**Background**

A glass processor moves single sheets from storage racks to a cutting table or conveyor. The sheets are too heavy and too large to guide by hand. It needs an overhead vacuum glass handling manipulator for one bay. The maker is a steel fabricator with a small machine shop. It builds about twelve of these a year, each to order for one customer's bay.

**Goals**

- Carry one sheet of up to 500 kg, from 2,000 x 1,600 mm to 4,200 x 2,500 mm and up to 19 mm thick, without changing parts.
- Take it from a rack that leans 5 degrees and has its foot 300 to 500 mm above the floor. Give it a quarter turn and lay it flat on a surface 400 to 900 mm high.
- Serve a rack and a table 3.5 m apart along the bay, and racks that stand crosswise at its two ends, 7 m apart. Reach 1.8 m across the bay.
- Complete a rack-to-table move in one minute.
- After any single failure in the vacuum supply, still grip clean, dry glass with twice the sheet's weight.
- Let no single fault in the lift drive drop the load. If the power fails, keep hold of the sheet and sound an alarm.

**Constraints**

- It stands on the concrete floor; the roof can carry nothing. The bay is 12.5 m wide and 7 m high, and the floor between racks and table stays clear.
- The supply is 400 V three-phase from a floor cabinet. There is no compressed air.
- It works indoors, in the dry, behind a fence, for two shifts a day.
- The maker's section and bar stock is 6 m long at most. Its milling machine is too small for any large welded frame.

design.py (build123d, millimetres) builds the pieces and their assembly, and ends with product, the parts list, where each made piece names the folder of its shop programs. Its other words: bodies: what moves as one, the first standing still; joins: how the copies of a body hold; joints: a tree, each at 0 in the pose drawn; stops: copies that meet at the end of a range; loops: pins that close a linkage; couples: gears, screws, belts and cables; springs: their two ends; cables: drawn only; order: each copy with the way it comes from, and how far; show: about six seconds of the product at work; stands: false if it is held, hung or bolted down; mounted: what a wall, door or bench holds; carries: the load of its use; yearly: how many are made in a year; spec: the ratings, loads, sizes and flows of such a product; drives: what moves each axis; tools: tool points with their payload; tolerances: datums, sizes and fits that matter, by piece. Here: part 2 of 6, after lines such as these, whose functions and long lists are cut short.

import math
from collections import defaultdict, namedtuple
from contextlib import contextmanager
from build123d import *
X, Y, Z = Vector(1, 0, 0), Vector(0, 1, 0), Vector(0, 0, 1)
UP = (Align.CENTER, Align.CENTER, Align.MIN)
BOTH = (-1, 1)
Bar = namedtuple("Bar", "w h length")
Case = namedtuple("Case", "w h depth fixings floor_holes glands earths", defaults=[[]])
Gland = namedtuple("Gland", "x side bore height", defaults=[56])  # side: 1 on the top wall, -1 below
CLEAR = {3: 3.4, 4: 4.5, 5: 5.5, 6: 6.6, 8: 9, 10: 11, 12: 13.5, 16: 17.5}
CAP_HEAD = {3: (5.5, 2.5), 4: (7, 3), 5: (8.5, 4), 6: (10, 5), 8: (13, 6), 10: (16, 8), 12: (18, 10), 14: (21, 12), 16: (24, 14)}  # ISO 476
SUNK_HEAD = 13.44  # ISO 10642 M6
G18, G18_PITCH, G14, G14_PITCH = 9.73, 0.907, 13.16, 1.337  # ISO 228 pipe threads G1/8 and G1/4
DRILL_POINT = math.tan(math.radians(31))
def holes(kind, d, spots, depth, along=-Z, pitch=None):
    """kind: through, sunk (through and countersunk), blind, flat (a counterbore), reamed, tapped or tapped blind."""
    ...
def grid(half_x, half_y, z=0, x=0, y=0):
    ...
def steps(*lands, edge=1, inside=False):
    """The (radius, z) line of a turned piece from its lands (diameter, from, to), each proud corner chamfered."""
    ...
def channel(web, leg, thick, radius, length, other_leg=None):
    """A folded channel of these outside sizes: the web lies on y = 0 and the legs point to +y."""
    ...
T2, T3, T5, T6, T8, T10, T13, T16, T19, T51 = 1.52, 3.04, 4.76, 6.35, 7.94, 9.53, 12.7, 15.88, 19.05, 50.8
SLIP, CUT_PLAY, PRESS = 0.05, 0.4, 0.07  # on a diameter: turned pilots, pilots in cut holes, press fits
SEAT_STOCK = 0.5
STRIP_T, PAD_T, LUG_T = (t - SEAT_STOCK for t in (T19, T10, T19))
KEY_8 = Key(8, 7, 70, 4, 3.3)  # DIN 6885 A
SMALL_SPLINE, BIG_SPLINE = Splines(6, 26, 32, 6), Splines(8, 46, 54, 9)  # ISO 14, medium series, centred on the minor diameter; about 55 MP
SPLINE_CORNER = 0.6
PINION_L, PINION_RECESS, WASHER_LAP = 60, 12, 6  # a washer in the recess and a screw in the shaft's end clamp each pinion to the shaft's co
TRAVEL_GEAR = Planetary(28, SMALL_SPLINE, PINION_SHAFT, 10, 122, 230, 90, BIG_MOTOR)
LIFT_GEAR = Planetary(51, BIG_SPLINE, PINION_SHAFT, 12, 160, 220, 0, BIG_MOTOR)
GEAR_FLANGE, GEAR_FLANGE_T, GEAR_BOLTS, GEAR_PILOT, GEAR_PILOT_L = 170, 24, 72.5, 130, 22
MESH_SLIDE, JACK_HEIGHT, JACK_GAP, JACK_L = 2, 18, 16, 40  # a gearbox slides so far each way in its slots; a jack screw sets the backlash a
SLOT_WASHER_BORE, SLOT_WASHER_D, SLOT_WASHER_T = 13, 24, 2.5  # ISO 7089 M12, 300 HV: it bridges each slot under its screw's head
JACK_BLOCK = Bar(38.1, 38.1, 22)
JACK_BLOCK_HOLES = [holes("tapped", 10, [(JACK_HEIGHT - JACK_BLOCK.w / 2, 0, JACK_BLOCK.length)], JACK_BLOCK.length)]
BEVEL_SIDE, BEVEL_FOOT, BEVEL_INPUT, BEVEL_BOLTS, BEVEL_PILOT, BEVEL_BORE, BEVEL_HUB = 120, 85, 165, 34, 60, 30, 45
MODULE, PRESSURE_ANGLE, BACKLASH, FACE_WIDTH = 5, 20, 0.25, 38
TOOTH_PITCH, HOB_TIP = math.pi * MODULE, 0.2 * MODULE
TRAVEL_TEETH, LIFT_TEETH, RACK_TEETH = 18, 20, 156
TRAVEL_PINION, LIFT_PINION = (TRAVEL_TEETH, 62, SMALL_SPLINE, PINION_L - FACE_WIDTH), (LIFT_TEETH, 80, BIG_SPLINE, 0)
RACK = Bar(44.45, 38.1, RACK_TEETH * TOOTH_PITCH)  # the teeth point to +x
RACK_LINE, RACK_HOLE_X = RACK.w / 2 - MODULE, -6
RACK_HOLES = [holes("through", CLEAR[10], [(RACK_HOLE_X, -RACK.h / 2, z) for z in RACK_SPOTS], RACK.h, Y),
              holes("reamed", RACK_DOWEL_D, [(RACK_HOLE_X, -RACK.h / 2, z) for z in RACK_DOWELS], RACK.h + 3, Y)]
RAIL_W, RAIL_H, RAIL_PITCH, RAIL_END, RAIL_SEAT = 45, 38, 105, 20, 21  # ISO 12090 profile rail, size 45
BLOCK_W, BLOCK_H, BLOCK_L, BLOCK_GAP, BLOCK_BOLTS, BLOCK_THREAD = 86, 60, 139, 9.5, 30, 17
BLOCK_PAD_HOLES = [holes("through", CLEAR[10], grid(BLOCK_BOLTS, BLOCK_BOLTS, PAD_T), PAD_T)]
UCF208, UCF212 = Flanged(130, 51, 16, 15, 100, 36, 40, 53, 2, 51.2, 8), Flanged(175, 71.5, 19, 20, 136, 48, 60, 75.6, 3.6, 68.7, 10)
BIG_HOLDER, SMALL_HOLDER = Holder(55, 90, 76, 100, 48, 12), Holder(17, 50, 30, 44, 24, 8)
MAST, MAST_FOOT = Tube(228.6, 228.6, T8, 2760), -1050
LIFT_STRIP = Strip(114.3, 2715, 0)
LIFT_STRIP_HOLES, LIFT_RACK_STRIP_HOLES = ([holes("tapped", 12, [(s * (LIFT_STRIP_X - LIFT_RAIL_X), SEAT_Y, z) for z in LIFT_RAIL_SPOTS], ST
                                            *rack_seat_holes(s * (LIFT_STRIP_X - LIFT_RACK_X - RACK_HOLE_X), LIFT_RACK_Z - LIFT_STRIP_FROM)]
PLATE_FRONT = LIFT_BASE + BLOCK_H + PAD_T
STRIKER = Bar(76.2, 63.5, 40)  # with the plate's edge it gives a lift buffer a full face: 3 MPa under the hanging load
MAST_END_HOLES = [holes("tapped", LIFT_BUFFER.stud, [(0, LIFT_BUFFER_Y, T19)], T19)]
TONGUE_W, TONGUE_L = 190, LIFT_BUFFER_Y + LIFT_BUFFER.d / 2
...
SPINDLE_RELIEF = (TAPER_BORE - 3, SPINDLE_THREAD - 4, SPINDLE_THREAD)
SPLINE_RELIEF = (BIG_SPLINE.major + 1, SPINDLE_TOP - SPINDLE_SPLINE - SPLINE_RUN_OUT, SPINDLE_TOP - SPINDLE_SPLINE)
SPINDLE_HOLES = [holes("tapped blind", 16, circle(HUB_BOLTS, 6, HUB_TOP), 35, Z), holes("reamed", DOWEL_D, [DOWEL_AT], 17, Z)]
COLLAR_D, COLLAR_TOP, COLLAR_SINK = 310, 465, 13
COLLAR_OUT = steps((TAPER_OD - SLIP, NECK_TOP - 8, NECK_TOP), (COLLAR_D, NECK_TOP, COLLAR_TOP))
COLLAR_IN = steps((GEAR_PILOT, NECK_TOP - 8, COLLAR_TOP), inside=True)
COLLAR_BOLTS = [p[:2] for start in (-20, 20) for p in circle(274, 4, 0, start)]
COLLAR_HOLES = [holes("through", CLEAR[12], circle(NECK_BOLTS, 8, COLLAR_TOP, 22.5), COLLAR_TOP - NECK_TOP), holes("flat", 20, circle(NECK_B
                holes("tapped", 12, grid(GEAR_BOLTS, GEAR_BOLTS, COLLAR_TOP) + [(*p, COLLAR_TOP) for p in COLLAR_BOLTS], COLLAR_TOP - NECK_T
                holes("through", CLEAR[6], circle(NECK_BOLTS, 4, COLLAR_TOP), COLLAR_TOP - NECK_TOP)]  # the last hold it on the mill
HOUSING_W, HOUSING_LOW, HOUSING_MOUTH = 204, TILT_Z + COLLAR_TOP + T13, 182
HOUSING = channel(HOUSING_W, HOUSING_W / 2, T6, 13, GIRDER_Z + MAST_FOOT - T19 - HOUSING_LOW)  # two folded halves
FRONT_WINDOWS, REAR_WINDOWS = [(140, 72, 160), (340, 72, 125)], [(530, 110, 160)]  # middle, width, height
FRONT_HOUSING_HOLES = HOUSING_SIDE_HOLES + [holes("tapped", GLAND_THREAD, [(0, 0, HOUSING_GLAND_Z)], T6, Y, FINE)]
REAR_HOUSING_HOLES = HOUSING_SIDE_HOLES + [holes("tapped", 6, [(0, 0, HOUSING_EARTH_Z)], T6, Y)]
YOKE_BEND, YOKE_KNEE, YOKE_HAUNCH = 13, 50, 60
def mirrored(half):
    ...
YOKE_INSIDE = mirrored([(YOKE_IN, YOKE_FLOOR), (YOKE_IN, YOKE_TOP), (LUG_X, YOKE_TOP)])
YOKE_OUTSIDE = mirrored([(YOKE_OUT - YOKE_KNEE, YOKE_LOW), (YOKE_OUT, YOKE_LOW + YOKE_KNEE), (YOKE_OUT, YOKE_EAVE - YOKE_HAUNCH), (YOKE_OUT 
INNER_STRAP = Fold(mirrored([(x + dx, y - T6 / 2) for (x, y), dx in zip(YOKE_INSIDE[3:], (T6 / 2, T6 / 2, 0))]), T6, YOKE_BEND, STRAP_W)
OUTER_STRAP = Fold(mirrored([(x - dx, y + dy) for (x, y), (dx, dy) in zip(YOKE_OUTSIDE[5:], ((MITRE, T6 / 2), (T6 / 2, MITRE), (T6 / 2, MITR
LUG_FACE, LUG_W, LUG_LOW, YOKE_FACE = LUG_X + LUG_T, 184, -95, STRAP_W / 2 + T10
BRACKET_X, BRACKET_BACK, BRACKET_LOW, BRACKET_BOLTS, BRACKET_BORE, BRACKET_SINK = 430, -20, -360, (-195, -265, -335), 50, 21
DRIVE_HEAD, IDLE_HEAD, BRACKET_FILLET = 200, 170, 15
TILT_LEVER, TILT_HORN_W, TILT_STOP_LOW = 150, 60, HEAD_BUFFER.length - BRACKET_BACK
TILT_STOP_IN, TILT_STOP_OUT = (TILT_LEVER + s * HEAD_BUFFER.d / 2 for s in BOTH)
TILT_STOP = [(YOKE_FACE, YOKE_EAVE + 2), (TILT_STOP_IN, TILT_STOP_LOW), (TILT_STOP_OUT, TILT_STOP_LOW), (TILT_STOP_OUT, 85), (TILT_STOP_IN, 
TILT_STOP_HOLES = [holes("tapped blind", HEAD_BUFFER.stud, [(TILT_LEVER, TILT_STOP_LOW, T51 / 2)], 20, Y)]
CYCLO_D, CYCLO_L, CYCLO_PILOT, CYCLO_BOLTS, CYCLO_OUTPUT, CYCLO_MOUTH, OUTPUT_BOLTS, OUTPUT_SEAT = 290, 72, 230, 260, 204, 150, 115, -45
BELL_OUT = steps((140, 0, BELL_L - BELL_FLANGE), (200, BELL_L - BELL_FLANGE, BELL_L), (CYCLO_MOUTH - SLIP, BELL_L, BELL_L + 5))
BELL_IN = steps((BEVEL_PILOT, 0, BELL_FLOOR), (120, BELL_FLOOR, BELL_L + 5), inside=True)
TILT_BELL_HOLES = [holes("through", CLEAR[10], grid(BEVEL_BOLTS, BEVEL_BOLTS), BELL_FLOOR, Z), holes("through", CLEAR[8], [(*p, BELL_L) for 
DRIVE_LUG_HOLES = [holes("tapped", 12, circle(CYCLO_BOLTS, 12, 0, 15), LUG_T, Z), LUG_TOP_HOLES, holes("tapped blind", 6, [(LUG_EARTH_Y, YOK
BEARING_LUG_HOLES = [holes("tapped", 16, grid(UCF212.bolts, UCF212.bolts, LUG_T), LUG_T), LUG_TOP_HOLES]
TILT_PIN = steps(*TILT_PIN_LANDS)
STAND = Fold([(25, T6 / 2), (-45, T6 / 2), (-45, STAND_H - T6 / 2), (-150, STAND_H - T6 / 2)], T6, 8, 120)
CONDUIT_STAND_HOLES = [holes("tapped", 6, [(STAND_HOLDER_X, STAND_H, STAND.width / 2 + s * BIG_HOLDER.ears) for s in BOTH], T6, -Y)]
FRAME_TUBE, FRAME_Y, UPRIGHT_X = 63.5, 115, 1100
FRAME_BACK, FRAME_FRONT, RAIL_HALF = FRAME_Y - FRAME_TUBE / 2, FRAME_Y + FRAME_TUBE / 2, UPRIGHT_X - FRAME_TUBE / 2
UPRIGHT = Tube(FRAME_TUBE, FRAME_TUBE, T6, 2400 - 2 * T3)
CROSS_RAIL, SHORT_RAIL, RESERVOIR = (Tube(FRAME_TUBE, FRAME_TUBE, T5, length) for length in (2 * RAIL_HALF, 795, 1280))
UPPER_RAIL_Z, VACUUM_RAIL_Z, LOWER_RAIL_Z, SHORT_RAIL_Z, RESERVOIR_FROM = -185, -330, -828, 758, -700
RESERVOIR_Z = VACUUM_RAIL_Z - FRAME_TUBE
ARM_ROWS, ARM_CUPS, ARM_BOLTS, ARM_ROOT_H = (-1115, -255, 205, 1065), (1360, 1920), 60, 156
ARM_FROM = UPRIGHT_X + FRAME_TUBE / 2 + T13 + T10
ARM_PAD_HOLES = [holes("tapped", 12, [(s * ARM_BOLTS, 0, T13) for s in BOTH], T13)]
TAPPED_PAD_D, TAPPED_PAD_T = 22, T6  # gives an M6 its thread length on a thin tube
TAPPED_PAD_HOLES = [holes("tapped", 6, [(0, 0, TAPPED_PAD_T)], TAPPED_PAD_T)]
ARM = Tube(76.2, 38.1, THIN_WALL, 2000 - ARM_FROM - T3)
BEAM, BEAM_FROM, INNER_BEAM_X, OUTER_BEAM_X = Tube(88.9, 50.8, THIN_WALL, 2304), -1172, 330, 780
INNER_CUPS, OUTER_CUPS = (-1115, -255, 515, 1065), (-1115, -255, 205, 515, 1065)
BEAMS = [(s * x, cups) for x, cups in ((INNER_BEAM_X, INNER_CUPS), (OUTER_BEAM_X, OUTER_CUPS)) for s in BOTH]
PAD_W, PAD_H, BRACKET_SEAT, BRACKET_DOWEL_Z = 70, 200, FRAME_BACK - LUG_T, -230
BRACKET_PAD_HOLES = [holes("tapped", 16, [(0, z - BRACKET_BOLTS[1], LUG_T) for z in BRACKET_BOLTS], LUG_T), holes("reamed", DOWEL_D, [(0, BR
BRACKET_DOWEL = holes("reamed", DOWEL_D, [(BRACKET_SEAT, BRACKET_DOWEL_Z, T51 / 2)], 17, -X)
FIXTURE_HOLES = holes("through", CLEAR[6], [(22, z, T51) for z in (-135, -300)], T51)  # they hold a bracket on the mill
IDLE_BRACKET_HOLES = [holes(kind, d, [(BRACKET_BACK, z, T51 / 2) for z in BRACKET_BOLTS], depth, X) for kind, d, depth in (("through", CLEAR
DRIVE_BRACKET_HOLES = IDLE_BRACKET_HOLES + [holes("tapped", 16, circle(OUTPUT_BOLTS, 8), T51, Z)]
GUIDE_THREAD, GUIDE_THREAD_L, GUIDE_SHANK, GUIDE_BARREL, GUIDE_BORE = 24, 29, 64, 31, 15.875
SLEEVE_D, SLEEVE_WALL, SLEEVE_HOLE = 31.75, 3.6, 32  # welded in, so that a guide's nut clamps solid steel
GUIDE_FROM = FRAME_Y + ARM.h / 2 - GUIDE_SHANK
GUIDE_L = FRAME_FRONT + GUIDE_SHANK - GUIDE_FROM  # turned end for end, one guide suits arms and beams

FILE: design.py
GUIDE_OUT, GUIDE_IN = steps((GUIDE_THREAD, 0, GUIDE_SHANK), (GUIDE_BARREL, GUIDE_SHANK, GUIDE_L)), steps((GUIDE_BORE, 0, GUIDE_L), edge=0.5, inside=True)
SPRING_WIRE, SPRING_D, SPRING_COILS, SPRING_FREE, SPRING_FITTED, CUP_TRAVEL = 1.8, 23, 6, 54, 45, 25  # all 34 pushed home take 2.2 kN
STEM_D, STEM_BORE, STEM_THREAD, STEM_END, STEM_L = GUIDE_BORE - 0.075, 6.35, 14, 18, GUIDE_L + CUP_TRAVEL
STEM_OUT = steps((STEM_THREAD, -STEM_END, 0), (STEM_D, 0, STEM_L), (STEM_THREAD, STEM_L, STEM_L + STEM_END), edge=0.5)
STEM_RELIEFS = [(12, -2.5, 0), (12, STEM_L, STEM_L + 2.5)]
GUIDE_FLATS, STEM_FLATS = (27, GUIDE_L - 20, GUIDE_L - 5), (14, 3, 14)  # across, from, to; the stem's come out behind the guide when the cup is pushed in
STEM_PORT = holes("tapped blind", G18, [(0, 0, -STEM_END)], 8, Z, G18_PITCH)
CUP_D, CUP_H, CUP_SPIGOT = 200, 24, 18.5
CUP_PLANE = GUIDE_FROM + GUIDE_L + SPRING_FITTED + CUP_H
HOSE_D, FITTING_H, FITTING_REACH = 8, 15, 23.5
FITTING_Y = GUIDE_FROM - STEM_END - FITTING_H
HOSE_DUCT_Z, WIRE_DUCT_Z, HOSE_DUCT_FROM, WIRE_DUCT_FROM, RISER_X, RISER_FROM = -457, -890, -1040, -825, 890, -210
HOSE_DUCT, WIRE_DUCT, RISER = channel(62, 46, T2, 2, 1960, 82), channel(62, 46, T2, 2, 1850), channel(54, 38, T2, 2, 995)
ARM_LANES, ARM_LANE_Y, BEAM_LANES, BEAM_LANE_Y, HOSE_BESIDE = (-503, -449, -467, -485), 127, {INNER_BEAM_X: -490, -INNER_BEAM_X: -499, OUTER_BEAM_X: -508, -OUTER_BEAM_X: -508}, 108, 54
PANEL_SCREWS = [(x, z) for x in (-INNER_BEAM_X, INNER_BEAM_X, OUTER_BEAM_X) for z in (-540, -772)]
BOX_PLATE_SCREWS = [(x, z) for x in (INNER_BEAM_X, OUTER_BEAM_X) for z in (-1010, -1060)]
BEAM_PADS = PANEL_SCREWS + BOX_PLATE_SCREWS + [(x, z) for x, _ in BEAMS for z in (HOSE_DUCT_Z, WIRE_DUCT_Z)]
PANEL_T, PADS_Y = T6, FRAME_FRONT - TAPPED_PAD_T
PANEL_Y = PADS_Y - PANEL_T
PANEL = [(-375, -788), (1030, -788), (1030, -522), (-375, -522)]
MANIFOLD, MANIFOLDS, GALLERY_H = Bar(38.1, 31.75, 234), [(451, -665), (434.5, -735)], 15
MANIFOLD_PORTS, GAUGE_PORT, MANIFOLD_SCREWS, MANIFOLD_SCREW_X = [18 + 33 * k for k in range(6)], 216, (34.5, 166.5), 13  # each valve can be screwed in beside its neighbour
MANIFOLD_HOLES = [holes("blind", 11.8, [(0, GALLERY_H - MANIFOLD.h / 2, z)], MANIFOLD.length / 2, way) for z, way in ((0, Z), (MANIFOLD.length, -Z))]
MANIFOLD_HOLES += [holes("tapped", G14, h.spots, 12, h.along, G14_PITCH) for h in MANIFOLD_HOLES]
MANIFOLD_HOLES += [holes("tapped", G18, [(0, MANIFOLD.h / 2, z) for z in [GAUGE_PORT] + MANIFOLD_PORTS], MANIFOLD.h - GALLERY_H - 3, -Y, G18_PITCH),
                   holes("through", CLEAR[5], [(MANIFOLD_SCREW_X, MANIFOLD.h / 2, z) for z in MANIFOLD_SCREWS], MANIFOLD.h, -Y)]
PUMPS, PUMP_BOLTS, PUMP_HEAD, PUMP_PORT_H = [(720, -585), (890, -585)], [(-44, 38), (44, -38)], 70, 26
VALVES, VALVE_BOLTS, VALVE_L = [(880, MANIFOLDS[0][1]), (880, MANIFOLDS[1][1])], [(-28, 12), (28, -12)], 100
TERMINALS_AT, TERMINALS_BOLTS, TERMINALS_H, UNIT_FOOT = (352, -655), 105, 45, 9
HORN_AT, HORN_BOLTS = (680, VACUUM_RAIL_Z), 36
VALVE_PLATE_HOLES = [holes("tapped", 5, [(x + dx, z + dz, PANEL_T) for units, bolts in ((PUMPS, PUMP_BOLTS), (VALVES, VALVE_BOLTS), (MANIFOLDS, [(s, MANIFOLD_SCREW_X) for s in MANIFOLD_SCREWS]))
                                         for x, z in units for dx, dz in bolts] + [(TERMINALS_AT[0], TERMINALS_AT[1] + s * TERMINALS_BOLTS, PANEL_T) for s in BOTH], PANEL_T)]
TANK_PORTS, TANK_SWITCHES = [(520, RESERVOIR_Z), (960, VACUUM_RAIL_Z)], [(300, RESERVOIR_Z), (850, VACUUM_RAIL_Z)]
HOSE_POST_X, HOSE_POST_SCREWS = 735, (UPPER_RAIL_Z - 12, UPPER_RAIL_Z + 12)
HOSE_POST_HOLES = [holes("tapped", 6, [(0, s * SMALL_HOLDER.ears, T10) for s in BOTH], T10), holes("through", CLEAR[6], [(0, z, T10) for z in HOSE_POST_SCREWS], T10)]
FRAME_BOX_AT = (550, -1090)
FRAME_BOX = Case(300, 160, 80, [(-120, 0), (120, 0)], [], [Gland(-52, 1, 11), *[Gland(24 * k - 4, 1, 6) for k in range(4)]])
BOX_PLATE = [(315, -990), (315, -1080), (400, -1080), (400, -1170), (700, -1170), (700, -1080), (795, -1080), (795, -990)]
BOX_PLATE_HOLES = [holes("tapped", 6, [(FRAME_BOX_AT[0] + x, FRAME_BOX_AT[1] + y, PANEL_T) for x, y in FRAME_BOX.fixings], PANEL_T)]
BOARD_W, BOARD_H, BOARD_T, BOARD_Z = 180, 100, 1.6, 12
BOARD_PLUG_Y, BOARD_PLUG_TOP, LAMP_PLUG = 33, BOARD_Z + BOARD_T + 8, (-18, 24)
BOARD_SCREWS = [(x, y) for x in (-84, 0, 84) for y in (-44, 44)]
SENSOR_REACH, SENSOR_TAIL, SENSOR_THREAD, PLUNGER_TIP = 78, 100, 90, CUP_PLANE - 2
SENSORS = [("Distance sensor", INNER_BEAM_X, 980), ("Contact sensor", OUTER_BEAM_X, 980), ("Distance sensor", INNER_BEAM_X, -1030), ("Contact sensor", -OUTER_BEAM_X, -1030)]  # clear of the cups' lips
SENSOR_TAB_HOLES = [holes("tapped", 18, [(0, 0, T6)], T6, pitch=1)]
ARM_HOLES = [holes("through", SLEEVE_HOLE, [(0, -ARM.h / 2, x - ARM_FROM) for x in ARM_CUPS], ARM.h, Y)]
INNER_BEAM_HOLES, OUTER_BEAM_HOLES = ([holes("through", SLEEVE_HOLE, [(0, -BEAM.h / 2, z - BEAM_FROM) for z in cups], BEAM.h, Y),
                                       holes("through", CLEAR[8], [(0, -BEAM.h / 2, z - BEAM_FROM) for x, z in BEAM_PADS if x == INNER_BEAM_X], BEAM.wall, Y)] for cups in (INNER_CUPS, OUTER_CUPS))
GROMMET_HOLE, LANE_HOLE = 16, 12
LEFT_UPRIGHT_HOLES, RIGHT_UPRIGHT_HOLES = ([holes("through", CLEAR[12], [(s * FRAME_TUBE / 2, 0, UPRIGHT.length / 2 + z + k * ARM_BOLTS) for z in ARM_ROWS for k in BOTH], T6, X * -s),
                                            holes("through", GROMMET_HOLE, [(0, -FRAME_TUBE / 2, UPRIGHT.length / 2 + z) for z in ARM_ROWS], T6, Y),
                                            holes("through", LANE_HOLE, [(-s * FRAME_TUBE / 2, ARM_LANE_Y - FRAME_Y, UPRIGHT.length / 2 + z) for z in ARM_LANES], T6, X * s)] for s in BOTH)
UPPER_RAIL_HOLES = [holes("through", CLEAR[8], [(UPPER_RAIL_Z - z, -FRAME_TUBE / 2, RAIL_HALF + HOSE_POST_X) for z in HOSE_POST_SCREWS], T5, Y),
                    holes("through", CLEAR[8], [(0, FRAME_TUBE / 2, RAIL_HALF + RISER_X)], T5, -Y)]
RESERVOIR_HOLES, VACUUM_RAIL_HOLES = ([holes("tapped", G18, [(0, -FRAME_TUBE / 2, port[0] - start)], T5, Y, G18_PITCH), holes("tapped", G14, [(0, -FRAME_TUBE / 2, switch[0] - start)], T5, Y, G14_PITCH)]
                                      for port, switch, start in zip(TANK_PORTS, TANK_SWITCHES, (RESERVOIR_FROM, -RAIL_HALF)))
HORN_PAD_HOLES = [holes("tapped", 6, [(s * HORN_BOLTS, 0, T10) for s in BOTH], T10)]
SHORT_RAIL_HOLES = [holes("through", CLEAR[8], [(0, FRAME_TUBE / 2, RAIL_HALF - RISER_X)], T5, -Y)]

# ---- Boxes
CASE_WALL, LID_T, LID_INSET, GLAND_L, TERMINAL_W = 3, 8, 9, 24, 44
SUPPLY_GLANDS = [Gland(24 * (k - 4), 1, d + 1, (56, 22)[k % 2]) for k, (d, _) in enumerate(FEED_CABLES)]
SUPPLY_BOX, SUPPLY_BOX_Z = Case(250, 280, 120, [(0, -90), (0, 90)], [], SUPPLY_GLANDS, [(60, 80)]), 1500
STOP_BOX = Case(90, 250, 80, SUPPLY_BOX.fixings, [], [])  # a stop station on each of the other three posts
POST_HOLES = [holes("tapped", 6, [(-POST.w / 2, -x, SUPPLY_BOX_Z + y - T19) for x, y in SUPPLY_BOX.fixings + SUPPLY_BOX.earths], T6, X)]
LAMP_AT, PANEL_THREAD = (-15, 30), 22
EARTH_LUG_T, EARTH_LUG_L, EARTH_LUG_D = 1, 22, 6  # DIN 46234 ring terminal


# ======== Features that many pieces share
def hollow_section(tube):
    with BuildSketch() as section:
        RectangleRounded(tube.w, tube.h, 2 * tube.wall)
        RectangleRounded(tube.w - 2 * tube.wall, tube.h - 2 * tube.wall, tube.wall, mode=Mode.SUBTRACT)
    return section.sketch


def outline(corners, radius=0):
    with BuildSketch() as shape:
        Polygon(*corners, align=None)
        if radius:
            fillet(shape.vertices(), radius)
    return shape.sketch


def half_section(outside, inside=None):
    inside = inside or [(0, outside[0][1]), (0, outside[-1][1])]
    return Plane.XZ * outline(outside + inside[::-1])


def round_corners(sketch, corners, radii):
    for corner, radius in zip(corners, radii):
        fillet(sketch.vertices().sort_by_distance(Vector(corner))[0], radius)


def turns_left(path):
    return [(Vector(b) - Vector(a)).cross(Vector(c) - Vector(b)).Z > 0 for a, b, c in zip(path, path[1:], path[2:])]


def folded_section(fold):
    path = [Vector(p) for p in fold.path]
    lefts = [Z.cross((b - a).normalized()) for a, b in zip(path, path[1:])]
    mitres = [(a + b) / (1 + a.dot(b)) * (fold.thick / 2) for a, b in zip(lefts[:1] + lefts, lefts + lefts[-1:])]
    left, right = ([p + m * s for p, m in zip(path, mitres)] for s in (1, -1))
    with BuildSketch() as section:
        Polygon(*right, *left[::-1], align=None)
        round_corners(section, left[1:-1], [fold.radius + fold.thick * (not turn) for turn in turns_left(path)])
        round_corners(section, right[1:-1], [fold.radius + fold.thick * turn for turn in turns_left(path)])
    return section.sketch


def tap_drill(row):
    """Diameter and depth of the core hole of a blind thread."""
    return round(row.d - row.pitch + 0.001, 1), row.depth + 3 * row.pitch


def drill(*rows):
    for row in rows:
        mouths = [Plane(spot, z_dir=row.along) for spot in row.spots]
        with Locations(*mouths):
            Cylinder(row.d / 2, row.depth, align=UP, mode=Mode.SUBTRACT)
            if row.kind == "sunk":
                Cone(SUNK_HEAD / 2, 0, SUNK_HEAD / 2, align=UP, mode=Mode.SUBTRACT)
            if row.kind in ("blind", "reamed", "tapped blind"):
                d, depth = tap_drill(row) if row.kind == "tapped blind" else (row.d, row.depth)
                Cylinder(d / 2, depth, align=UP, mode=Mode.SUBTRACT)
                with Locations((0, 0, depth)):
                    Cone(d / 2, 0, d / 2 * DRILL_POINT, align=UP, mode=Mode.SUBTRACT)


def rod(d, start, end, spots=((0, 0),), mode=Mode.ADD):
    """Cylinders along z."""
    with Locations(*[(p[0], p[1], start) for p in spots]):
        Cylinder(d / 2, end - start, align=UP, mode=mode)


def bore(d, start, end, spots=((0, 0),)):
    rod(d, start, end, spots, Mode.SUBTRACT)


def stub(d, length, foot, way, mode=Mode.ADD):
    with Locations(Plane(foot, z_dir=way)):
        Cylinder(d / 2, length, align=UP, mode=mode)


def block(w, h, start, end, radius=0, centre=(0, 0), mode=Mode.ADD, plane=Plane.XY):
    with BuildSketch() as section, Locations(centre):
        RectangleRounded(w, h, radius) if radius else Rectangle(w, h)
    extrude(plane.offset(start) * section.sketch, end - start, mode=mode)


def hexagon(flats, start, end, mode=Mode.ADD, plane=Plane.XY):
    with BuildSketch() as section:
        RegularPolygon(flats / 2, 6, major_radius=False)
    extrude(plane.offset(start) * section.sketch, end - start, mode=mode)


def shaft_keyway(d, key, middle):
    """A closed keyway on the +x side of a shaft."""
    with BuildSketch() as slot, Locations((0, middle)):
        SlotOverall(key.length, key.w, rotation=90)
    extrude(Plane.YZ.offset(d / 2 - key.shaft_depth) * slot.sketch, key.h, mode=Mode.SUBTRACT)


def hub_keyway(d, key, start, end):
    reach = d / 2 + key.hub_depth
    block(reach, key.w, start, end, centre=(reach / 2, 0), mode=Mode.SUBTRACT)


def spline_section(spline, play=0):
    with BuildSketch() as section:
        with PolarLocations(spline.major / 2, spline.keys):
            Rectangle(spline.major / 2, spline.w - 2 * play)
        Circle(spline.major / 2 - 10 * play, mode=Mode.INTERSECT)
        Circle((spline.minor - play) / 2)
        fillet(section.vertices().sort_by_distance((0, 0, 0))[-2 * spline.keys:], SPLINE_CORNER)
    return section.sketch


def spanner_flats(across, start, end):
    for s in BOTH:
        block(across, across, start, end, centre=(s * across, 0), mode=Mode.SUBTRACT)


def sawn_tube(tube, rows=()):
    with BuildPart() as piece:
        extrude(hollow_section(tube), tube.length)
        drill(*rows)
    return piece.part


def sawn_bar(bar, rows=()):
    with BuildPart() as piece:
        Box(*bar, align=UP)
        drill(*rows)
    return piece.part


def seat_strip(strip, rows):
    with BuildPart() as piece:
        block(strip.w - SEAT_STOCK, STRIP_T, 0, strip.length, centre=(-SEAT_STOCK / 2, SEAT_STOCK / 2))
        if strip.bevel:
            for s, z in ((1, 0), (-1, strip.length)):
                split(bisect_by=Plane((0, T19 / 2, z), z_dir=(Z * s).rotate(Axis.X, -s * strip.bevel)), keep=Keep.TOP)
        drill(*rows)
    return piece.part


def cut_plate(corners, thick, rows=()):
    with BuildPart() as piece:
        extrude(outline(corners), thick, Z)
        drill(*rows)
    return piece.part


def tube_cap(tube):
    with BuildPart() as cap:
        block(tube.w, tube.h, 0, T3, 2 * tube.wall)
    return cap.part


# ======== Runways and end trucks
def make_base_plate():
    with BuildPart() as plate:
        block(BASE_PLATE, BASE_PLATE, 0, T19, 20)
        bore(22, 0, T19, grid(BASE_ANCHORS, BASE_ANCHORS))  # for M20 floor anchors
    return plate.part


def make_post():
    return sawn_tube(POST, POST_HOLES)


def make_brace():
    with BuildPart() as brace:
        extrude(Pos(0, 0, -BRACE.w) * hollow_section(BRACE), BRACE.length + 2 * BRACE.w)
        level = Z.rotate(Axis.Y, -BRACE_ANGLE)
        split(bisect_by=Plane((0, 0, 0), z_dir=level), keep=Keep.TOP)
        split(bisect_by=Plane((0, 0, BRACE.length), z_dir=level), keep=Keep.BOTTOM)
    return brace.part


def make_runway_beam():
    return sawn_tube(RUNWAY_BEAM)


def make_crane_rail():
    with BuildPart() as rail:
        block(CRANE_RAIL.w, CRANE_RAIL.h, 0, CRANE_RAIL.length, CRANE_RAIL_EDGE)
    return rail.part


def make_runway_stop():
    with BuildPart() as stop:
        block(RUNWAY_STOP_W, RUNWAY_STOP_H, 0, T19, 2 * RUNWAY_BEAM.wall, (0, RUNWAY_STOP_H / 2))
    return stop.part


def make_trough_hanger():
    with BuildPart() as hanger:
        with BuildSketch() as shape:
            Polygon(*HANGER, align=None)
            round_corners(shape, HANGER[2:4] + HANGER[6:], (10, 20, 10, 20, 20))
        extrude(amount=T10)
    return hanger.part


def make_clamp_arm():
    return cut_plate(CLAMP_ARM, T10, CLAMP_ARM_HOLES)


def make_truck_side():
    with BuildPart() as side:
        with BuildSketch():
            with Locations((0, -TRUCK_BELOW)):
                Rectangle(TRUCK_L, TRUCK_BELOW + TRUCK_ABOVE, align=(Align.CENTER, Align.MIN))
            with Locations(*[(s * WHEELBASE / 2, -TRUCK_BELOW) for s in BOTH]):
                SlotCenterToCenter(2 * TRUCK_BELOW, 56, rotation=90, mode=Mode.SUBTRACT)  # the wheelset goes in from below
        extrude(amount=T16)
        drill(*TRUCK_SIDE_HOLES)
    return side.part


def make_truck_top():
    with BuildPart() as top:
        block(TRUCK_W, TRUCK_L, 0, T19, 15, (0, TRUCK_Y))
        drill(*TRUCK_TOP_HOLES)
    return top.part


def make_truck_end():
    with BuildPart() as end:
        block(TRUCK_W, 2 * TRUCK_ABOVE, 0, T13, 8)
        block(WHEEL_W + 4, 48, 0, T13, 4, (0, -TRUCK_ABOVE), Mode.SUBTRACT)  # straddles the rail as a derailment catch
        drill(*TRUCK_END_HOLES)
    return end.part


def make_wheel():
    with BuildPart() as wheel:
        revolve(half_section(WHEEL_OUT, WHEEL_IN), Axis.Z)
        tread = [(WHEEL_D / 2, s * WHEEL_TREAD / 2) for s in BOTH]
        revolve(half_section([(WHEEL_RIM / 2, s * (WHEEL_TREAD / 2 + WHEEL_FLARE)) for s in BOTH], tread), Axis.Z, mode=Mode.SUBTRACT)
    return wheel.part


def make_float_wheel():
    with BuildPart() as wheel:
        revolve(half_section(FLOAT_WHEEL_OUT, WHEEL_IN), Axis.Z)
    return wheel.part


def make_truck_hook():
    with BuildPart() as hook:
        extrude(folded_section(HOOK), HOOK.width, Z)
        drill(holes("through", CLEAR[12], [(HOOK_BOLTS[0], HOOK_TOP + T10 / 2, HOOK.width / 2 + s * HOOK_BOLTS[1]) for s in BOTH], T10, -Y))
    return hook.part


def make_idle_axle():
    with BuildPart() as axle:
        revolve(half_section(IDLE_AXLE), Axis.Z)
    return axle.part


def make_drive_axle():
    with BuildPart() as axle:
        revolve(half_section(DRIVE_AXLE), Axis.Z)
        shaft_keyway(BEVEL_BORE, KEY_8, AXLE_KEY_Z)
        drill(*DRIVE_AXLE_HOLES)
    return axle.part


def make_torque_boss():
    with BuildPart() as boss:
        rod(TORQUE_BOSS_D, 0, TORQUE_BOSS_L)
        drill(*TORQUE_BOSS_HOLES)
    return boss.part


def make_torque_arm():
    with BuildPart() as arm:
        extrude(outline([(-55, -55), (55, -55), (TORQUE_REACH + 36, -32), (TORQUE_REACH + 36, 32), (55, 55), (-55, 55)], 15), T19, Z)
        bore(BEVEL_PILOT + CUT_PLAY, 0, T19)
        bore(BUSH_D, 0, T19, [(TORQUE_REACH, 0)])
        drill(*TORQUE_ARM_HOLES)
    return arm.part


# ======== Girder
def girder_length(tube, spliced, rows):
    """spliced: the ends, 0 and -1, that are bevelled for the weld."""
    with BuildPart() as girder:
        extrude(hollow_section(tube), tube.length)
        for k in spliced:
            end = girder.faces().sort_by(Axis.Z)[k]
            chamfer(end.outer_wire().edges(), tube.wall - ROOT_FACE, BEVEL_RUN, reference=end)
        drill(*rows)
    return girder.part


def make_left_girder():
    return girder_length(END_GIRDER, [-1], LEFT_GIRDER_HOLES)


def make_middle_girder():
    return girder_length(GIRDER, [0, -1], MIDDLE_GIRDER_HOLES)


def make_right_girder():
    return girder_length(END_GIRDER, [0], RIGHT_GIRDER_HOLES)


def make_splice_ring():
    w, h = (size - 2 * GIRDER.wall - CUT_PLAY for size in GIRDER[:2])
    with BuildPart() as ring:
        block(w, h, 0, T19, GIRDER.wall)
        block(w - 40, h - 40, 0, T19, 20, mode=Mode.SUBTRACT)
    return ring.part


def make_girder_cap():
    with BuildPart() as cap:
        block(GIRDER.w, GIRDER.h, 0, T6, 2 * GIRDER.wall)
    return cap.part


def make_girder_foot():
    with BuildPart() as foot:
        block(TRUCK_W, GIRDER_FOOT_L, 0, T13, 15)
        bore(CLEAR[16], 0, T13, grid(*FOOT_BOLTS))
    return foot.part


def make_rail_strip():
    return seat_strip(RAIL_STRIP, RAIL_STRIP_HOLES)


def make_rack_strip():
    return seat_strip(RACK_STRIP, RACK_STRIP_HOLES)


def make_rack():
    slope = math.tan(math.radians(PRESSURE_ANGLE))
    flank = [(RACK_LINE + rise, TOOTH_PITCH / 4 + rise * slope) for rise in (-1.25 * MODULE, MODULE)]
    tooth = flank + [(x, TOOTH_PITCH - z) for x, z in reversed(flank)]
    teeth = [(x, k * TOOTH_PITCH + z) for k in range(RACK_TEETH) for x, z in tooth]
    back, root = -RACK.w / 2, flank[0][0]
    with BuildPart() as rack:
        extrude(Plane.XZ * outline([(back, 0), (root, 0), *teeth, (root, RACK.length), (back, RACK.length)]), RACK.h / 2, both=True)
        drill(*RACK_HOLES)
    return rack.part


def make_travel_cam():
    return sawn_bar(TRAVEL_CAM, TRAVEL_CAM_HOLES)


def make_end_cam():
    return sawn_bar(END_CAM, END_CAM_HOLES)


def make_travel_stop():
    return cut_plate(TRAVEL_STOP, T19)


def make_travel_gusset():
    return cut_plate(TRAVEL_GUSSET, T13)


def make_trough_arm():
    with BuildPart() as arm:
        extrude(Pos(0, 0, -TROUGH_ARM.w) * hollow_section(TROUGH_ARM), TROUGH_ARM.length + TROUGH_ARM.w)
        split(bisect_by=Plane((0, 0, 0), z_dir=Z + X), keep=Keep.TOP)
    return arm.part


def make_trough():
    with BuildPart() as trough:
        extrude(folded_section(TROUGH), TROUGH.width, Z)
        drill(holes("through", CLEAR[6], TROUGH_BOLTS, T3, -Y))
    return trough.part


def make_roller_arm():
    return sawn_tube(ROLLER_ARM)


def make_roller_fork():
    with BuildPart() as fork:
        extrude(folded_section(ROLLER_FORK), ROLLER_FORK.width, Z)
        drill(*[holes("through", CLEAR[8], [(s * ROLLER_SPAN / 2, ROLLER_HEIGHT, ROLLER_FORK.width / 2)], T6, X * s) for s in BOTH])
    return fork.part


def make_tow_arm():
    return cut_plate(TOW_ARM, T10, TOW_ARM_HOLES)

# ======== Carriage
def make_carriage_plate():
    corners = mirrored([(250, CARRIAGE_LOW), (CARRIAGE_HALF, CARRIAGE_CORNER), (CARRIAGE_HALF, DECK_Z)])
    corners += [(STEP_X, DECK_Z), (STEP_X, STEP_Z), (TOWER_X, STEP_Z), (TOWER_X, TOWER_Z), (TOWER_LEFT, TOWER_Z), (TOWER_LEFT, DECK_Z)]
    with BuildPart() as plate:
        with BuildSketch() as shape:
            Polygon(*corners, align=None)
            round_corners(shape, corners[6:], (15, 15, 15, 40, 40, 15))
            for gear, x, z in GEAR_SEATS:
                with Locations((x, z)):
                    SlotCenterToCenter(2 * MESH_SLIDE, GEAR_PILOT + CUT_PLAY, rotation=gear.slots, mode=Mode.SUBTRACT)
        extrude(amount=T19)
        block(70, 90, 0, T19, 10, (DUCT_PLATE_X - 38, TOWER_Z), Mode.SUBTRACT)  # way for the chain's cables
        drill(*CARRIAGE_PLATE_HOLES)
    return plate.part


def make_block_pad():
    with BuildPart() as pad:
        block(110, BLOCK_W + 10, 0, PAD_T, 6)
        drill(*BLOCK_PAD_HOLES)
    return pad.part


def make_striker():
    return sawn_bar(STRIKER)


def make_jack_block():
    return sawn_bar(JACK_BLOCK, JACK_BLOCK_HOLES)


def make_tow_block():
    return sawn_bar(TOW_BLOCK, TOW_BLOCK_HOLES)


def cheek(top, rows=()):
    with BuildPart() as plate:
        extrude(outline(CHEEK + [(CHEEK_FRONT, top), (PLATE_FRONT, top)]), T13, Z)
        for y, z, d in CHEEK_WINDOWS:
            bore(d, 0, T13, [(y, z)])
        drill(*rows)
    return plate.part


def make_left_cheek():
    return cheek(DECK_Z)


def make_right_cheek():
    return cheek(CHAIN_ARM_LOW, RIGHT_CHEEK_HOLES)


def rib_corners(front):
    return [(CHEEK_X, front), (CARRIAGE_HALF, PLATE_FRONT - 30), (CARRIAGE_HALF, PLATE_FRONT), (CHEEK_X + 15, PLATE_FRONT), (CHEEK_X, PLATE_FRONT - 15)]


def make_lower_rib():
    return cut_plate(rib_corners(-105), T13, LOWER_RIB_HOLES)


def make_upper_rib():
    with BuildPart() as rib:
        extrude(outline(rib_corners(-170)), T13, Z)
        bore(60, 0, T13, [RIB_HOLE])  # way for the switch leads
        bore(GREASE_HOLE, 0, T13, [(DISTRIBUTOR_AT[0], GREASE_Y)])
    return rib.part


def make_carriage_end():
    return cut_plate(CARRIAGE_END, T13, CARRIAGE_END_HOLES)


def make_deck():
    return cut_plate(DECK, T10, DECK_HOLES)


def make_chain_arm():
    return sawn_tube(CHAIN_ARM, CHAIN_ARM_HOLES)


def make_chain_arm_cap():
    return tube_cap(CHAIN_ARM)


def make_duct_plate():
    return cut_plate(DUCT_PLATE, T6, DUCT_PLATE_HOLES)


def make_chain_duct():
    with BuildPart() as duct:
        extrude(folded_section(CHAIN_DUCT), CHAIN_DUCT.width, Z)
        drill(holes("through", CLEAR[6], [(CHAIN_DUCT_Z - z, 0, y - CHAIN_DUCT_FROM) for y, z in CHAIN_DUCT_SCREWS], T2, Y))
    return duct.part


def make_hood():
    with BuildPart() as hood:
        extrude(folded_section(HOOD), HOOD.width, Z)
        drill(holes("through", 8, [(x, DECK_Z, z) for x, z in HOOD_SCREWS], T3, Y))
        block(44, 110, -T3, T3, 15, (HOOD_TOP - 40, HOOD.width - 75), Mode.SUBTRACT, Plane.YZ.offset(HOOD.path[3][0]))  # cable window
    return hood.part


def gear_section(teeth):
    """An involute wheel with a tooth on +x."""
    pitch_r, angle = MODULE * teeth / 2, math.radians(PRESSURE_ANGLE)
    base_r, root_r, tip_r = pitch_r * math.cos(angle), pitch_r - 1.25 * MODULE, pitch_r + MODULE

    def flank(r, tooth, side):
        roll = math.acos(min(base_r / r, 1))
        half = (TOOTH_PITCH / 2 - BACKLASH) / (2 * pitch_r) + math.tan(angle) - angle - math.tan(roll) + roll
        return X.rotate(Axis.Z, 360 * tooth / teeth + side * math.degrees(half)) * r

    def root(share, tooth, side):
        """The fillet that the hob's rounded corner leaves."""
        corner = TOOTH_PITCH / 4 + BACKLASH / 2 - 1.25 * MODULE * math.tan(angle) - HOB_TIP * math.tan(math.pi / 4 - angle / 2)
        centre = Vector(root_r + HOB_TIP, share * math.sqrt(base_r ** 2 - (root_r + HOB_TIP) ** 2))
        cut = centre + (centre - X * pitch_r).normalized() * HOB_TIP
        half = math.pi / teeth - math.atan(cut.Y / cut.X) + (centre.Y - corner) / pitch_r
        return X.rotate(Axis.Z, 360 * tooth / teeth + side * math.degrees(half)) * cut.length

    radii = [base_r + (tip_r - base_r) * (k / 5) ** 1.5 for k in range(6)]
    with BuildSketch() as section:
        with BuildLine():
            for k in range(teeth):
                for side in BOTH:
                    Spline(*[root(n / 5, k, side) for n in range(5)], flank(base_r, k, side))
                    Spline(*[flank(r, k, side) for r in radii])
                ThreePointArc(flank(tip_r, k, -1), flank(tip_r, k, 0), flank(tip_r, k, 1))
                ThreePointArc(root(0, k, 1), flank(root_r, k + 0.5, 0), root(0, k + 1, -1))
        make_face()
    return section.sketch


def washer_d(spline):
    return spline.major + 2 * WASHER_LAP


def pinion_lines(teeth, hub, spline, teeth_from):
    """Outside and bore of a pinion's blank; z = 0 lies on the shaft's collar."""
    rim = (MODULE * (teeth + 2), teeth_from, teeth_from + FACE_WIDTH)
    lands = [(hub, 0, teeth_from), rim] if teeth_from else [rim, (hub, FACE_WIDTH, PINION_L)]
    floor = PINION_L - PINION_RECESS
    return steps(*lands), steps((spline.minor, 0, floor), (washer_d(spline) + 2, floor, PINION_L), inside=True)


def pinion(teeth, hub, spline, teeth_from):
    section = gear_section(teeth)
    with BuildPart() as wheel:
        revolve(half_section(*pinion_lines(teeth, hub, spline, teeth_from)), Axis.Z)
        extrude(section, PINION_L, Z, mode=Mode.INTERSECT)
        extrude(spline_section(spline), PINION_L, Z, mode=Mode.SUBTRACT)
    return wheel.part


def make_travel_pinion():
    return pinion(*TRAVEL_PINION)


def make_lift_pinion():
    return pinion(*LIFT_PINION)


def end_washer(gear):
    with BuildPart() as washer:
        rod(washer_d(gear.spline), 0, T10)
        bore(CLEAR[gear.end_screw], 0, T10)
    return washer.part


def make_small_end_washer():
    return end_washer(TRAVEL_GEAR)


def make_big_end_washer():
    return end_washer(LIFT_GEAR)


# ======== Mast and swivel
def make_mast():
    return sawn_tube(MAST, MAST_HOLES)


def make_mast_end():
    with BuildPart() as end:
        block(MAST.w, MAST.h, 0, T19, 2 * MAST.wall)
        block(TONGUE_W, TONGUE_L, 0, T19, 20, (0, TONGUE_L / 2))  # the tongue is the lift's captive stop
        bore(120, 0, T19)
        drill(*MAST_END_HOLES)
    return end.part


def make_lift_strip():
    return seat_strip(LIFT_STRIP, LIFT_STRIP_HOLES)


def make_lift_rack_strip():
    return seat_strip(LIFT_STRIP, LIFT_RACK_STRIP_HOLES)


def make_lift_cam():
    return sawn_bar(LIFT_CAM, LIFT_CAM_HOLES)


def make_chain_bracket():
    with BuildPart() as bracket:
        extrude(folded_section(CHAIN_BRACKET), CHAIN_BRACKET.width, Z)
        drill(*CHAIN_BRACKET_HOLES)
    return bracket.part


def housing_half(windows, rows):
    with BuildPart() as half:
        extrude(folded_section(HOUSING), HOUSING.width, Z)
        for z, w, h in windows:
            block(w, h, -T6, 0, 10, (0, z), Mode.SUBTRACT, Plane.XZ)
        drill(*rows)
    return half.part


def make_front_housing():
    return housing_half(FRONT_WINDOWS, FRONT_HOUSING_HOLES)


def make_rear_housing():
    return housing_half(REAR_WINDOWS, REAR_HOUSING_HOLES)  # its window gives access to the motor's plug


def make_housing_foot():
    with BuildPart() as foot:
        rod(COLLAR_D, 0, T13)
        block(HOUSING_MOUTH, HOUSING_MOUTH, 0, T13, 12, mode=Mode.SUBTRACT)
        bore(CLEAR[12], 0, T13, COLLAR_BOLTS)
    return foot.part


def make_collar():
    with BuildPart() as collar:
        revolve(half_section(COLLAR_OUT, COLLAR_IN), Axis.Z)
        drill(*COLLAR_HOLES)
    return collar.part


def make_neck():
    with BuildPart() as neck:
        revolve(half_section(NECK_OUT, NECK_IN), Axis.Z)
        drill(*NECK_HOLES)
    return neck.part


def make_neck_head():
    with BuildPart() as head:
        revolve(half_section(NECK_HEAD_OUT, NECK_HEAD_IN), Axis.Z)
        drill(*NECK_HEAD_HOLES, SIGHT_HOLE)
    return head.part


def make_bearing_spacer():
    with BuildPart() as spacer:
        revolve(half_section(SPACER_OUT, SPACER_IN), Axis.Z)
    return spacer.part


def make_swivel_dog():
    return sawn_bar(SWIVEL_DOG)


def make_spindle():
    with BuildPart() as spindle:
        revolve(half_section(SPINDLE_OUT), Axis.Z)
        bore(TAPER_BORE, *SPINDLE_RELIEF[1:])
        rod(*SPINDLE_RELIEF)
        bore(BIG_SPLINE.minor, SPINDLE_TOP - SPINDLE_SOCKET, SPINDLE_TOP)
        chamfer(spindle.edges().filter_by(GeomType.CIRCLE).group_by(Axis.Z)[-1].sort_by(SortBy.RADIUS)[0], 1)
        bore(*SPLINE_RELIEF)
        extrude(Plane.XY.offset(SPINDLE_TOP) * spline_section(BIG_SPLINE), SPINDLE_SPLINE, -Z, mode=Mode.SUBTRACT)
        shaft_keyway(TAPER_BORE, TAB_WAY, TAB_WAY_Z)
        drill(*SPINDLE_HOLES)
    return spindle.part


# ======== Yoke and tilt
def make_yoke_side():
    with BuildPart() as side:
        with BuildSketch() as shape:
            Polygon(*YOKE_OUTSIDE, *YOKE_INSIDE[::-1], align=None)
            round_corners(shape, YOKE_OUTSIDE[1:-1], [YOKE_BEND + T6 * turn for turn in turns_left(YOKE_OUTSIDE)])
            round_corners(shape, YOKE_INSIDE[1:-1], [YOKE_BEND + T6 * (not turn) for turn in turns_left(YOKE_INSIDE)])
        extrude(amount=T10)
    return side.part


def yoke_strap(fold):
    with BuildPart() as strap:
        extrude(folded_section(fold), fold.width, Z)
        stub(HUB_D + CUT_PLAY, YOKE_FLOOR - YOKE_LOW, (0, YOKE_LOW, STRAP_W / 2), Y, Mode.SUBTRACT)
    return strap.part


def make_inner_strap():
    return yoke_strap(INNER_STRAP)


def make_outer_strap():
    return yoke_strap(OUTER_STRAP)


def make_yoke_hub():
    with BuildPart() as hub:
        revolve(half_section(HUB_OUT, HUB_IN), Axis.Z)
        drill(*YOKE_HUB_HOLES)
    return hub.part


def make_drive_lug():
    with BuildPart() as lug:
        with BuildSketch():
            Circle(CYCLO_D / 2)
            Rectangle(LUG_W, YOKE_TOP, align=(Align.CENTER, Align.MIN))
        extrude(amount=LUG_T)
        bore(CYCLO_PILOT + SLIP, 0, LUG_T)
        drill(*DRIVE_LUG_HOLES)
    return lug.part


def make_bearing_lug():
    with BuildPart() as lug:
        block(LUG_W, YOKE_TOP - LUG_LOW, 0, LUG_T, 5, (0, (YOKE_TOP + LUG_LOW) / 2))
        bore(UCF212.bore + 40, 0, LUG_T)  # room to thread in the idle bracket with its pin
        drill(*BEARING_LUG_HOLES)
    return lug.part


def make_swivel_stop():
    with BuildPart() as stop:
        block(80, 110, 0, T19, 8, (0, -20))
        drill(*SWIVEL_STOP_HOLES)
    return stop.part


def make_tilt_stop():
    return cut_plate(TILT_STOP, T51, TILT_STOP_HOLES)


def make_tilt_bell():
    with BuildPart() as bell:
        revolve(half_section(BELL_OUT, BELL_IN), Axis.Z)
        drill(*TILT_BELL_HOLES)
    return bell.part


def make_tilt_pin():
    with BuildPart() as pin:
        revolve(half_section(TILT_PIN), Axis.Z)
    return pin.part


def make_conduit_stand():
    with BuildPart() as stand:
        extrude(folded_section(STAND), STAND.width, Z)
        drill(holes("through", CLEAR[6], [(0, 0, STAND.width / 2 + s * BIG_HOLDER.ears) for s in BOTH], T6, Y), *CONDUIT_STAND_HOLES)
    return stand.part


def tilt_bracket(head, rows, horn=False):
    with BuildPart() as bracket:
        with BuildSketch() as shape:
            Circle(head / 2)
            with Locations((BRACKET_BACK, BRACKET_LOW)):
                Rectangle(BRACKET_SEAT - BRACKET_BACK, -BRACKET_LOW, align=(Align.MIN, Align.MIN))
            round_corners(shape, [(y, -math.sqrt(head ** 2 / 4 - y ** 2)) for y in (BRACKET_BACK, BRACKET_SEAT)], [BRACKET_FILLET] * 2)
            fillet(shape.vertices().group_by(Axis.Y)[0], 5)
            if horn:
                with Locations((0, -BRACKET_BACK)):
                    Rectangle(TILT_STOP_OUT, TILT_HORN_W, align=(Align.MIN, Align.MAX))
                round_corners(shape, [(math.sqrt(head ** 2 / 4 - z ** 2), z) for z in (-BRACKET_BACK, -BRACKET_BACK - TILT_HORN_W)], [BRACKET_FILLET] * 2)
                fillet(shape.vertices().group_by(Axis.X)[-1], 5)
        extrude(amount=T51)
        revolve(half_section(steps((BRACKET_BORE, 0, T51), inside=True)), Axis.Z, mode=Mode.SUBTRACT)
        drill(FIXTURE_HOLES, BRACKET_DOWEL, *rows)
    return bracket.part


def make_drive_bracket():
    return tilt_bracket(DRIVE_HEAD, DRIVE_BRACKET_HOLES, horn=True)


def make_idle_bracket():
    return tilt_bracket(IDLE_HEAD, IDLE_BRACKET_HOLES)


# ======== Suction frame
def make_left_upright():
    return sawn_tube(UPRIGHT, LEFT_UPRIGHT_HOLES)


def make_right_upright():
    return sawn_tube(UPRIGHT, RIGHT_UPRIGHT_HOLES)


def make_upper_rail():
    return sawn_tube(CROSS_RAIL, UPPER_RAIL_HOLES)


def make_vacuum_rail():
    return sawn_tube(CROSS_RAIL, VACUUM_RAIL_HOLES)  # with a plug seal welded into each end, it is the second circuit's reservoir


def make_rail_plug():
    inside = FRAME_TUBE - 2 * CROSS_RAIL.wall - CUT_PLAY
    with BuildPart() as plug:
        block(inside, inside, 0, T6, CROSS_RAIL.wall)
    return plug.part


def make_lower_rail():
    return sawn_tube(CROSS_RAIL)


def make_short_rail():
    return sawn_tube(SHORT_RAIL, SHORT_RAIL_HOLES)


def make_reservoir():
    return sawn_tube(RESERVOIR, RESERVOIR_HOLES)


def make_frame_cap():
    return tube_cap(UPRIGHT)


def make_inner_beam():
    return sawn_tube(BEAM, INNER_BEAM_HOLES)


def make_outer_beam():
    return sawn_tube(BEAM, OUTER_BEAM_HOLES)


def make_beam_cap():
    return tube_cap(BEAM)


def make_arm():
    return sawn_tube(ARM, ARM_HOLES)


def make_arm_cap():
    return tube_cap(ARM)


def make_arm_root():
    with BuildPart() as root:
        block(ARM_ROOT_H, FRAME_TUBE - 4, 0, T10, 6)
        bore(CLEAR[12], 0, T10, [(s * ARM_BOLTS, 0) for s in BOTH])
    return root.part


def make_arm_pad():
    with BuildPart() as pad:
        block(ARM_ROOT_H, FRAME_TUBE - 4, 0, T13, 6)
        drill(*ARM_PAD_HOLES)
    return pad.part


def make_tapped_pad():
    with BuildPart() as pad:
        rod(TAPPED_PAD_D, 0, TAPPED_PAD_T)
        drill(*TAPPED_PAD_HOLES)
    return pad.part


def sleeve(length):
    with BuildPart() as piece:
        rod(SLEEVE_D, 0, length)
        bore(SLEEVE_D - 2 * SLEEVE_WALL, 0, length)
    return piece.part


def make_arm_sleeve():
    return sleeve(ARM.h)


def make_beam_sleeve():
    return sleeve(BEAM.h)


def make_bracket_pad():
    with BuildPart() as pad:
        block(PAD_W, PAD_H, 0, LUG_T, 6)
        drill(*BRACKET_PAD_HOLES)
    return pad.part


def make_horn_pad():
    with BuildPart() as pad:
        block(2 * HORN_BOLTS + 36, 36, 0, T10, 5)
        drill(*HORN_PAD_HOLES)
    return pad.part


def make_sensor_tab():
    with BuildPart() as tab:
        block(80, 44, 0, T6, 6, (18, 0))
        drill(*SENSOR_TAB_HOLES)
    return tab.part


def make_hose_post():
    with BuildPart() as post:
        block(28, 250, 0, T10, 6, (0, -87))
        drill(*HOSE_POST_HOLES)
    return post.part


def make_guide():
    with BuildPart() as guide:
        revolve(half_section(GUIDE_OUT, GUIDE_IN), Axis.Z)
        spanner_flats(*GUIDE_FLATS)
    return guide.part


def make_stem():
    with BuildPart() as stem:
        revolve(half_section(STEM_OUT), Axis.Z)
        for relief in STEM_RELIEFS:
            bore(STEM_THREAD, *relief[1:])
            rod(*relief)
        bore(STEM_BORE, -STEM_END, STEM_L + STEM_END)
        spanner_flats(*STEM_FLATS)
        drill(STEM_PORT)
    return stem.part


def make_cup_spring():
    with BuildPart() as spring:
        rod(SPRING_D, 0, SPRING_FITTED)
        bore(SPRING_D - 2 * SPRING_WIRE, 0, SPRING_FITTED)
    return spring.part


def make_valve_plate():
    with BuildPart() as plate:
        extrude(outline(PANEL, 6), PANEL_T, Z)
        bore(CLEAR[6], 0, PANEL_T, PANEL_SCREWS)
        drill(*VALVE_PLATE_HOLES)
    return plate.part

def make_box_plate():
    with BuildPart() as plate:
        extrude(outline(BOX_PLATE, 5), PANEL_T, Z)
        bore(CLEAR[6], 0, PANEL_T, BOX_PLATE_SCREWS)
        drill(*BOX_PLATE_HOLES)
    return plate.part


def cross_duct(fold, start):
    """Open below; its -x leg lies on the beams, and the other has holes for the driver."""
    half, leg = fold.path[-1][0] + T2 / 2, fold.path[0][1]
    with BuildPart() as duct:
        extrude(folded_section(fold), fold.width, Z)
        for side, d in ((-1, CLEAR[6]), (1, 14)):
            drill(holes("through", d, [(side * half, leg / 2, x - start) for x, _ in BEAMS], T2, X * -side))
    return duct.part


def make_hose_duct():
    return cross_duct(HOSE_DUCT, HOSE_DUCT_FROM)


def make_wire_duct():
    return cross_duct(WIRE_DUCT, WIRE_DUCT_FROM)


def make_riser_duct():
    with BuildPart() as duct:
        extrude(folded_section(RISER), RISER.width, Z)
        drill(holes("through", CLEAR[6], [(0, 0, z - RISER_FROM) for z in (UPPER_RAIL_Z, SHORT_RAIL_Z)], T2, Y))
    return duct.part


def make_manifold():
    return sawn_bar(MANIFOLD, MANIFOLD_HOLES)


def make_board():
    with BuildPart() as board:
        block(BOARD_W, BOARD_H, 0, BOARD_T)
        bore(3.2, 0, BOARD_T, BOARD_SCREWS)
    return board.part


# ======== Bought parts
def make_cap_screw(d, length):
    head, key = CAP_HEAD[d]
    with BuildPart() as screw:
        rod(d, -length, 0)
        rod(head, 0, d)
        hexagon(key, 0.45 * d, d, Mode.SUBTRACT)
    return screw.part


def make_sunk_screw(d, length):
    with BuildPart() as screw:
        revolve(half_section([(d / 2, -length), (d / 2, (d - SUNK_HEAD) / 2), (SUNK_HEAD / 2, 0)]), Axis.Z)
        hexagon(4, -2.5, 0, Mode.SUBTRACT)
    return screw.part


def make_set_screw(d, length):
    with BuildPart() as screw:
        rod(d, -length, 0)
        hexagon(d / 2, -d / 2, 0, Mode.SUBTRACT)
    return screw.part


def make_nut(d, flats, height, insert=0):
    with BuildPart() as nut:
        hexagon(flats, 0, height)
        if insert:
            with Locations((0, 0, height)):
                Cone(0.47 * flats, 0.4 * flats, insert, align=UP)
        bore(d, 0, height + insert)
    return nut.part


def make_slot_washer():
    with BuildPart() as washer:
        rod(SLOT_WASHER_D, 0, SLOT_WASHER_T)
        bore(SLOT_WASHER_BORE, 0, SLOT_WASHER_T)
    return washer.part


def make_dowel(d, length):
    with BuildPart() as dowel:
        revolve(half_section(steps((d, 0, length))), Axis.Z)
    return dowel.part


def make_key(key):
    with BuildPart() as piece:
        with BuildSketch():
            SlotOverall(key.length, key.w)
        extrude(amount=key.h)
    return piece.part


def rail_spots(count):
    return [(RAIL_END + k * RAIL_PITCH, 0) for k in range(count)]


def rail_section(play=0):
    half, waist, top = RAIL_W / 2 + play, RAIL_W / 2 - 5 + play, RAIL_H + play
    return Plane.YZ * outline(mirrored([(half, 0), (half, 12), (waist, 17), (waist, 23), (half, 28), (half, top - 3), (half - 3, top)]))


def make_rail(count):
    with BuildPart() as rail:
        extrude(rail_section(), 2 * RAIL_END + (count - 1) * RAIL_PITCH, X)
        bore(14, 0, RAIL_SEAT, rail_spots(count))
        bore(20, RAIL_SEAT, RAIL_H, rail_spots(count))
    return rail.part


BLOCK_HOLES = holes("tapped", 10, grid(BLOCK_BOLTS, BLOCK_BOLTS, BLOCK_H), BLOCK_THREAD + 2)


def make_rail_block():
    with BuildPart() as runner:
        block(97, BLOCK_W, BLOCK_GAP, BLOCK_H)
        block(BLOCK_L, BLOCK_W - 3, BLOCK_GAP, BLOCK_H - 1)  # end caps with wipers
        extrude(rail_section(0.05), BLOCK_L, X, both=True, mode=Mode.SUBTRACT)
        drill(BLOCK_HOLES)
    return runner.part


def make_buffer(buffer):
    # The steel base plate and stud are drawn in one with the polyurethane
    with BuildPart() as piece:
        rod(buffer.d, 0, buffer.length)
        fillet(piece.edges().sort_by(Axis.Z)[-1], buffer.d / 8)
        rod(buffer.stud, -buffer.stud_length, 0)
    return piece.part


def make_bearing_housing(unit):
    with BuildPart() as housing:
        block(unit.side, unit.side, 0, unit.flange, unit.side / 2 - unit.bolts)
        with Locations((0, 0, unit.flange)):
            Cone(unit.hub_d / 2, 0.46 * unit.hub_d, unit.hub - unit.flange, align=UP)
        bore(unit.rim + 0.1, 0, unit.hub)
        bore(unit.rim + 16.1, unit.flange - 0.05, unit.hub - 7.95)  # ball track
        bore(unit.hole, 0, unit.flange, grid(unit.bolts, unit.bolts))
        stub(7, unit.hub_d / 2 - unit.rim / 2 - 4, (0, unit.rim / 2 + 10, unit.hub - 10), Y)  # grease nipple
    return housing.part


def grub_hole(unit):
    # One of the inner ring's two set screws is drawn
    return holes("tapped", unit.grub, [(unit.rim / 2, 0, unit.ring_to - unit.grub)], (unit.rim - unit.bore) / 2 + 1, -X)


def make_bearing_ring(unit):
    with BuildPart() as ring:
        rod(unit.rim, unit.ring_from, unit.ring_to)
        rod(unit.rim + 16, unit.flange, unit.hub - 8)  # ball set
        bore(unit.bore, unit.ring_from, unit.ring_to)
        drill(grub_hole(unit))
    return ring.part


def raceway(z):
    return 58.2 + z * math.tan(math.radians(16))


def make_taper_cup():
    with BuildPart() as cup:
        revolve(half_section(steps((TAPER_OD, 0, TAPER_CUP)), [(raceway(z) + 0.04, z) for z in (0, TAPER_CUP)]), Axis.Z)
    return cup.part


def make_taper_cone():
    low = TAPER_T - TAPER_CONE
    with BuildPart() as cone:
        revolve(half_section([(47, low), (raceway(3), 3), (raceway(21), 21), (55, 24), (55, TAPER_T)], steps((TAPER_BORE, low, TAPER_T), inside=True)), Axis.Z)
    return cone.part


def make_shaft_seal():
    r, out = SEAL_BORE / 2, SEAL_OD / 2
    with BuildPart() as seal:
        revolve(half_section([(out, 0), (out, SEAL_W), (out - 3, SEAL_W), (out - 3, 3), (r + 5, 3), (r + 4, SEAL_W - 1)], [(r + 2.5, 0), (r, 8), (r, 9), (r + 2, SEAL_W - 1)]), Axis.Z)
    return seal.part


def make_lock_nut():
    with BuildPart() as nut:
        revolve(half_section(steps((LOCK_NUT_D, 0, LOCK_NUT_H), edge=2), [(TAPER_BORE / 2, 0), (TAPER_BORE / 2, LOCK_NUT_H)]), Axis.Z)
        with PolarLocations(LOCK_NUT_D / 2, 4):
            Box(7, 8, LOCK_NUT_H, align=UP, mode=Mode.SUBTRACT)
    return nut.part


def make_tab_washer():
    """Its inner tab lies in the spindle's groove, and one outer tab is bent up into a slot of the nut."""
    with BuildPart() as washer:
        with BuildSketch():
            Circle(47.5)
            with PolarLocations(50, 16, 360 / 17, 360 * 16 / 17):
                Rectangle(12, 7.5)
            with Locations((48, 0)):
                Rectangle(6, 7.5)
            Circle(TAPER_BORE / 2 + 0.1, mode=Mode.SUBTRACT)
            with Locations((TAPER_BORE / 2, 0)):
                Rectangle(7, TAB_WAY.w - 1)
        extrude(amount=TAB_WASHER_T)
        block(TAB_WASHER_T, 7.5, 0, 8, centre=(LOCK_NUT_D / 2 - 2.3, 0))
    return washer.part
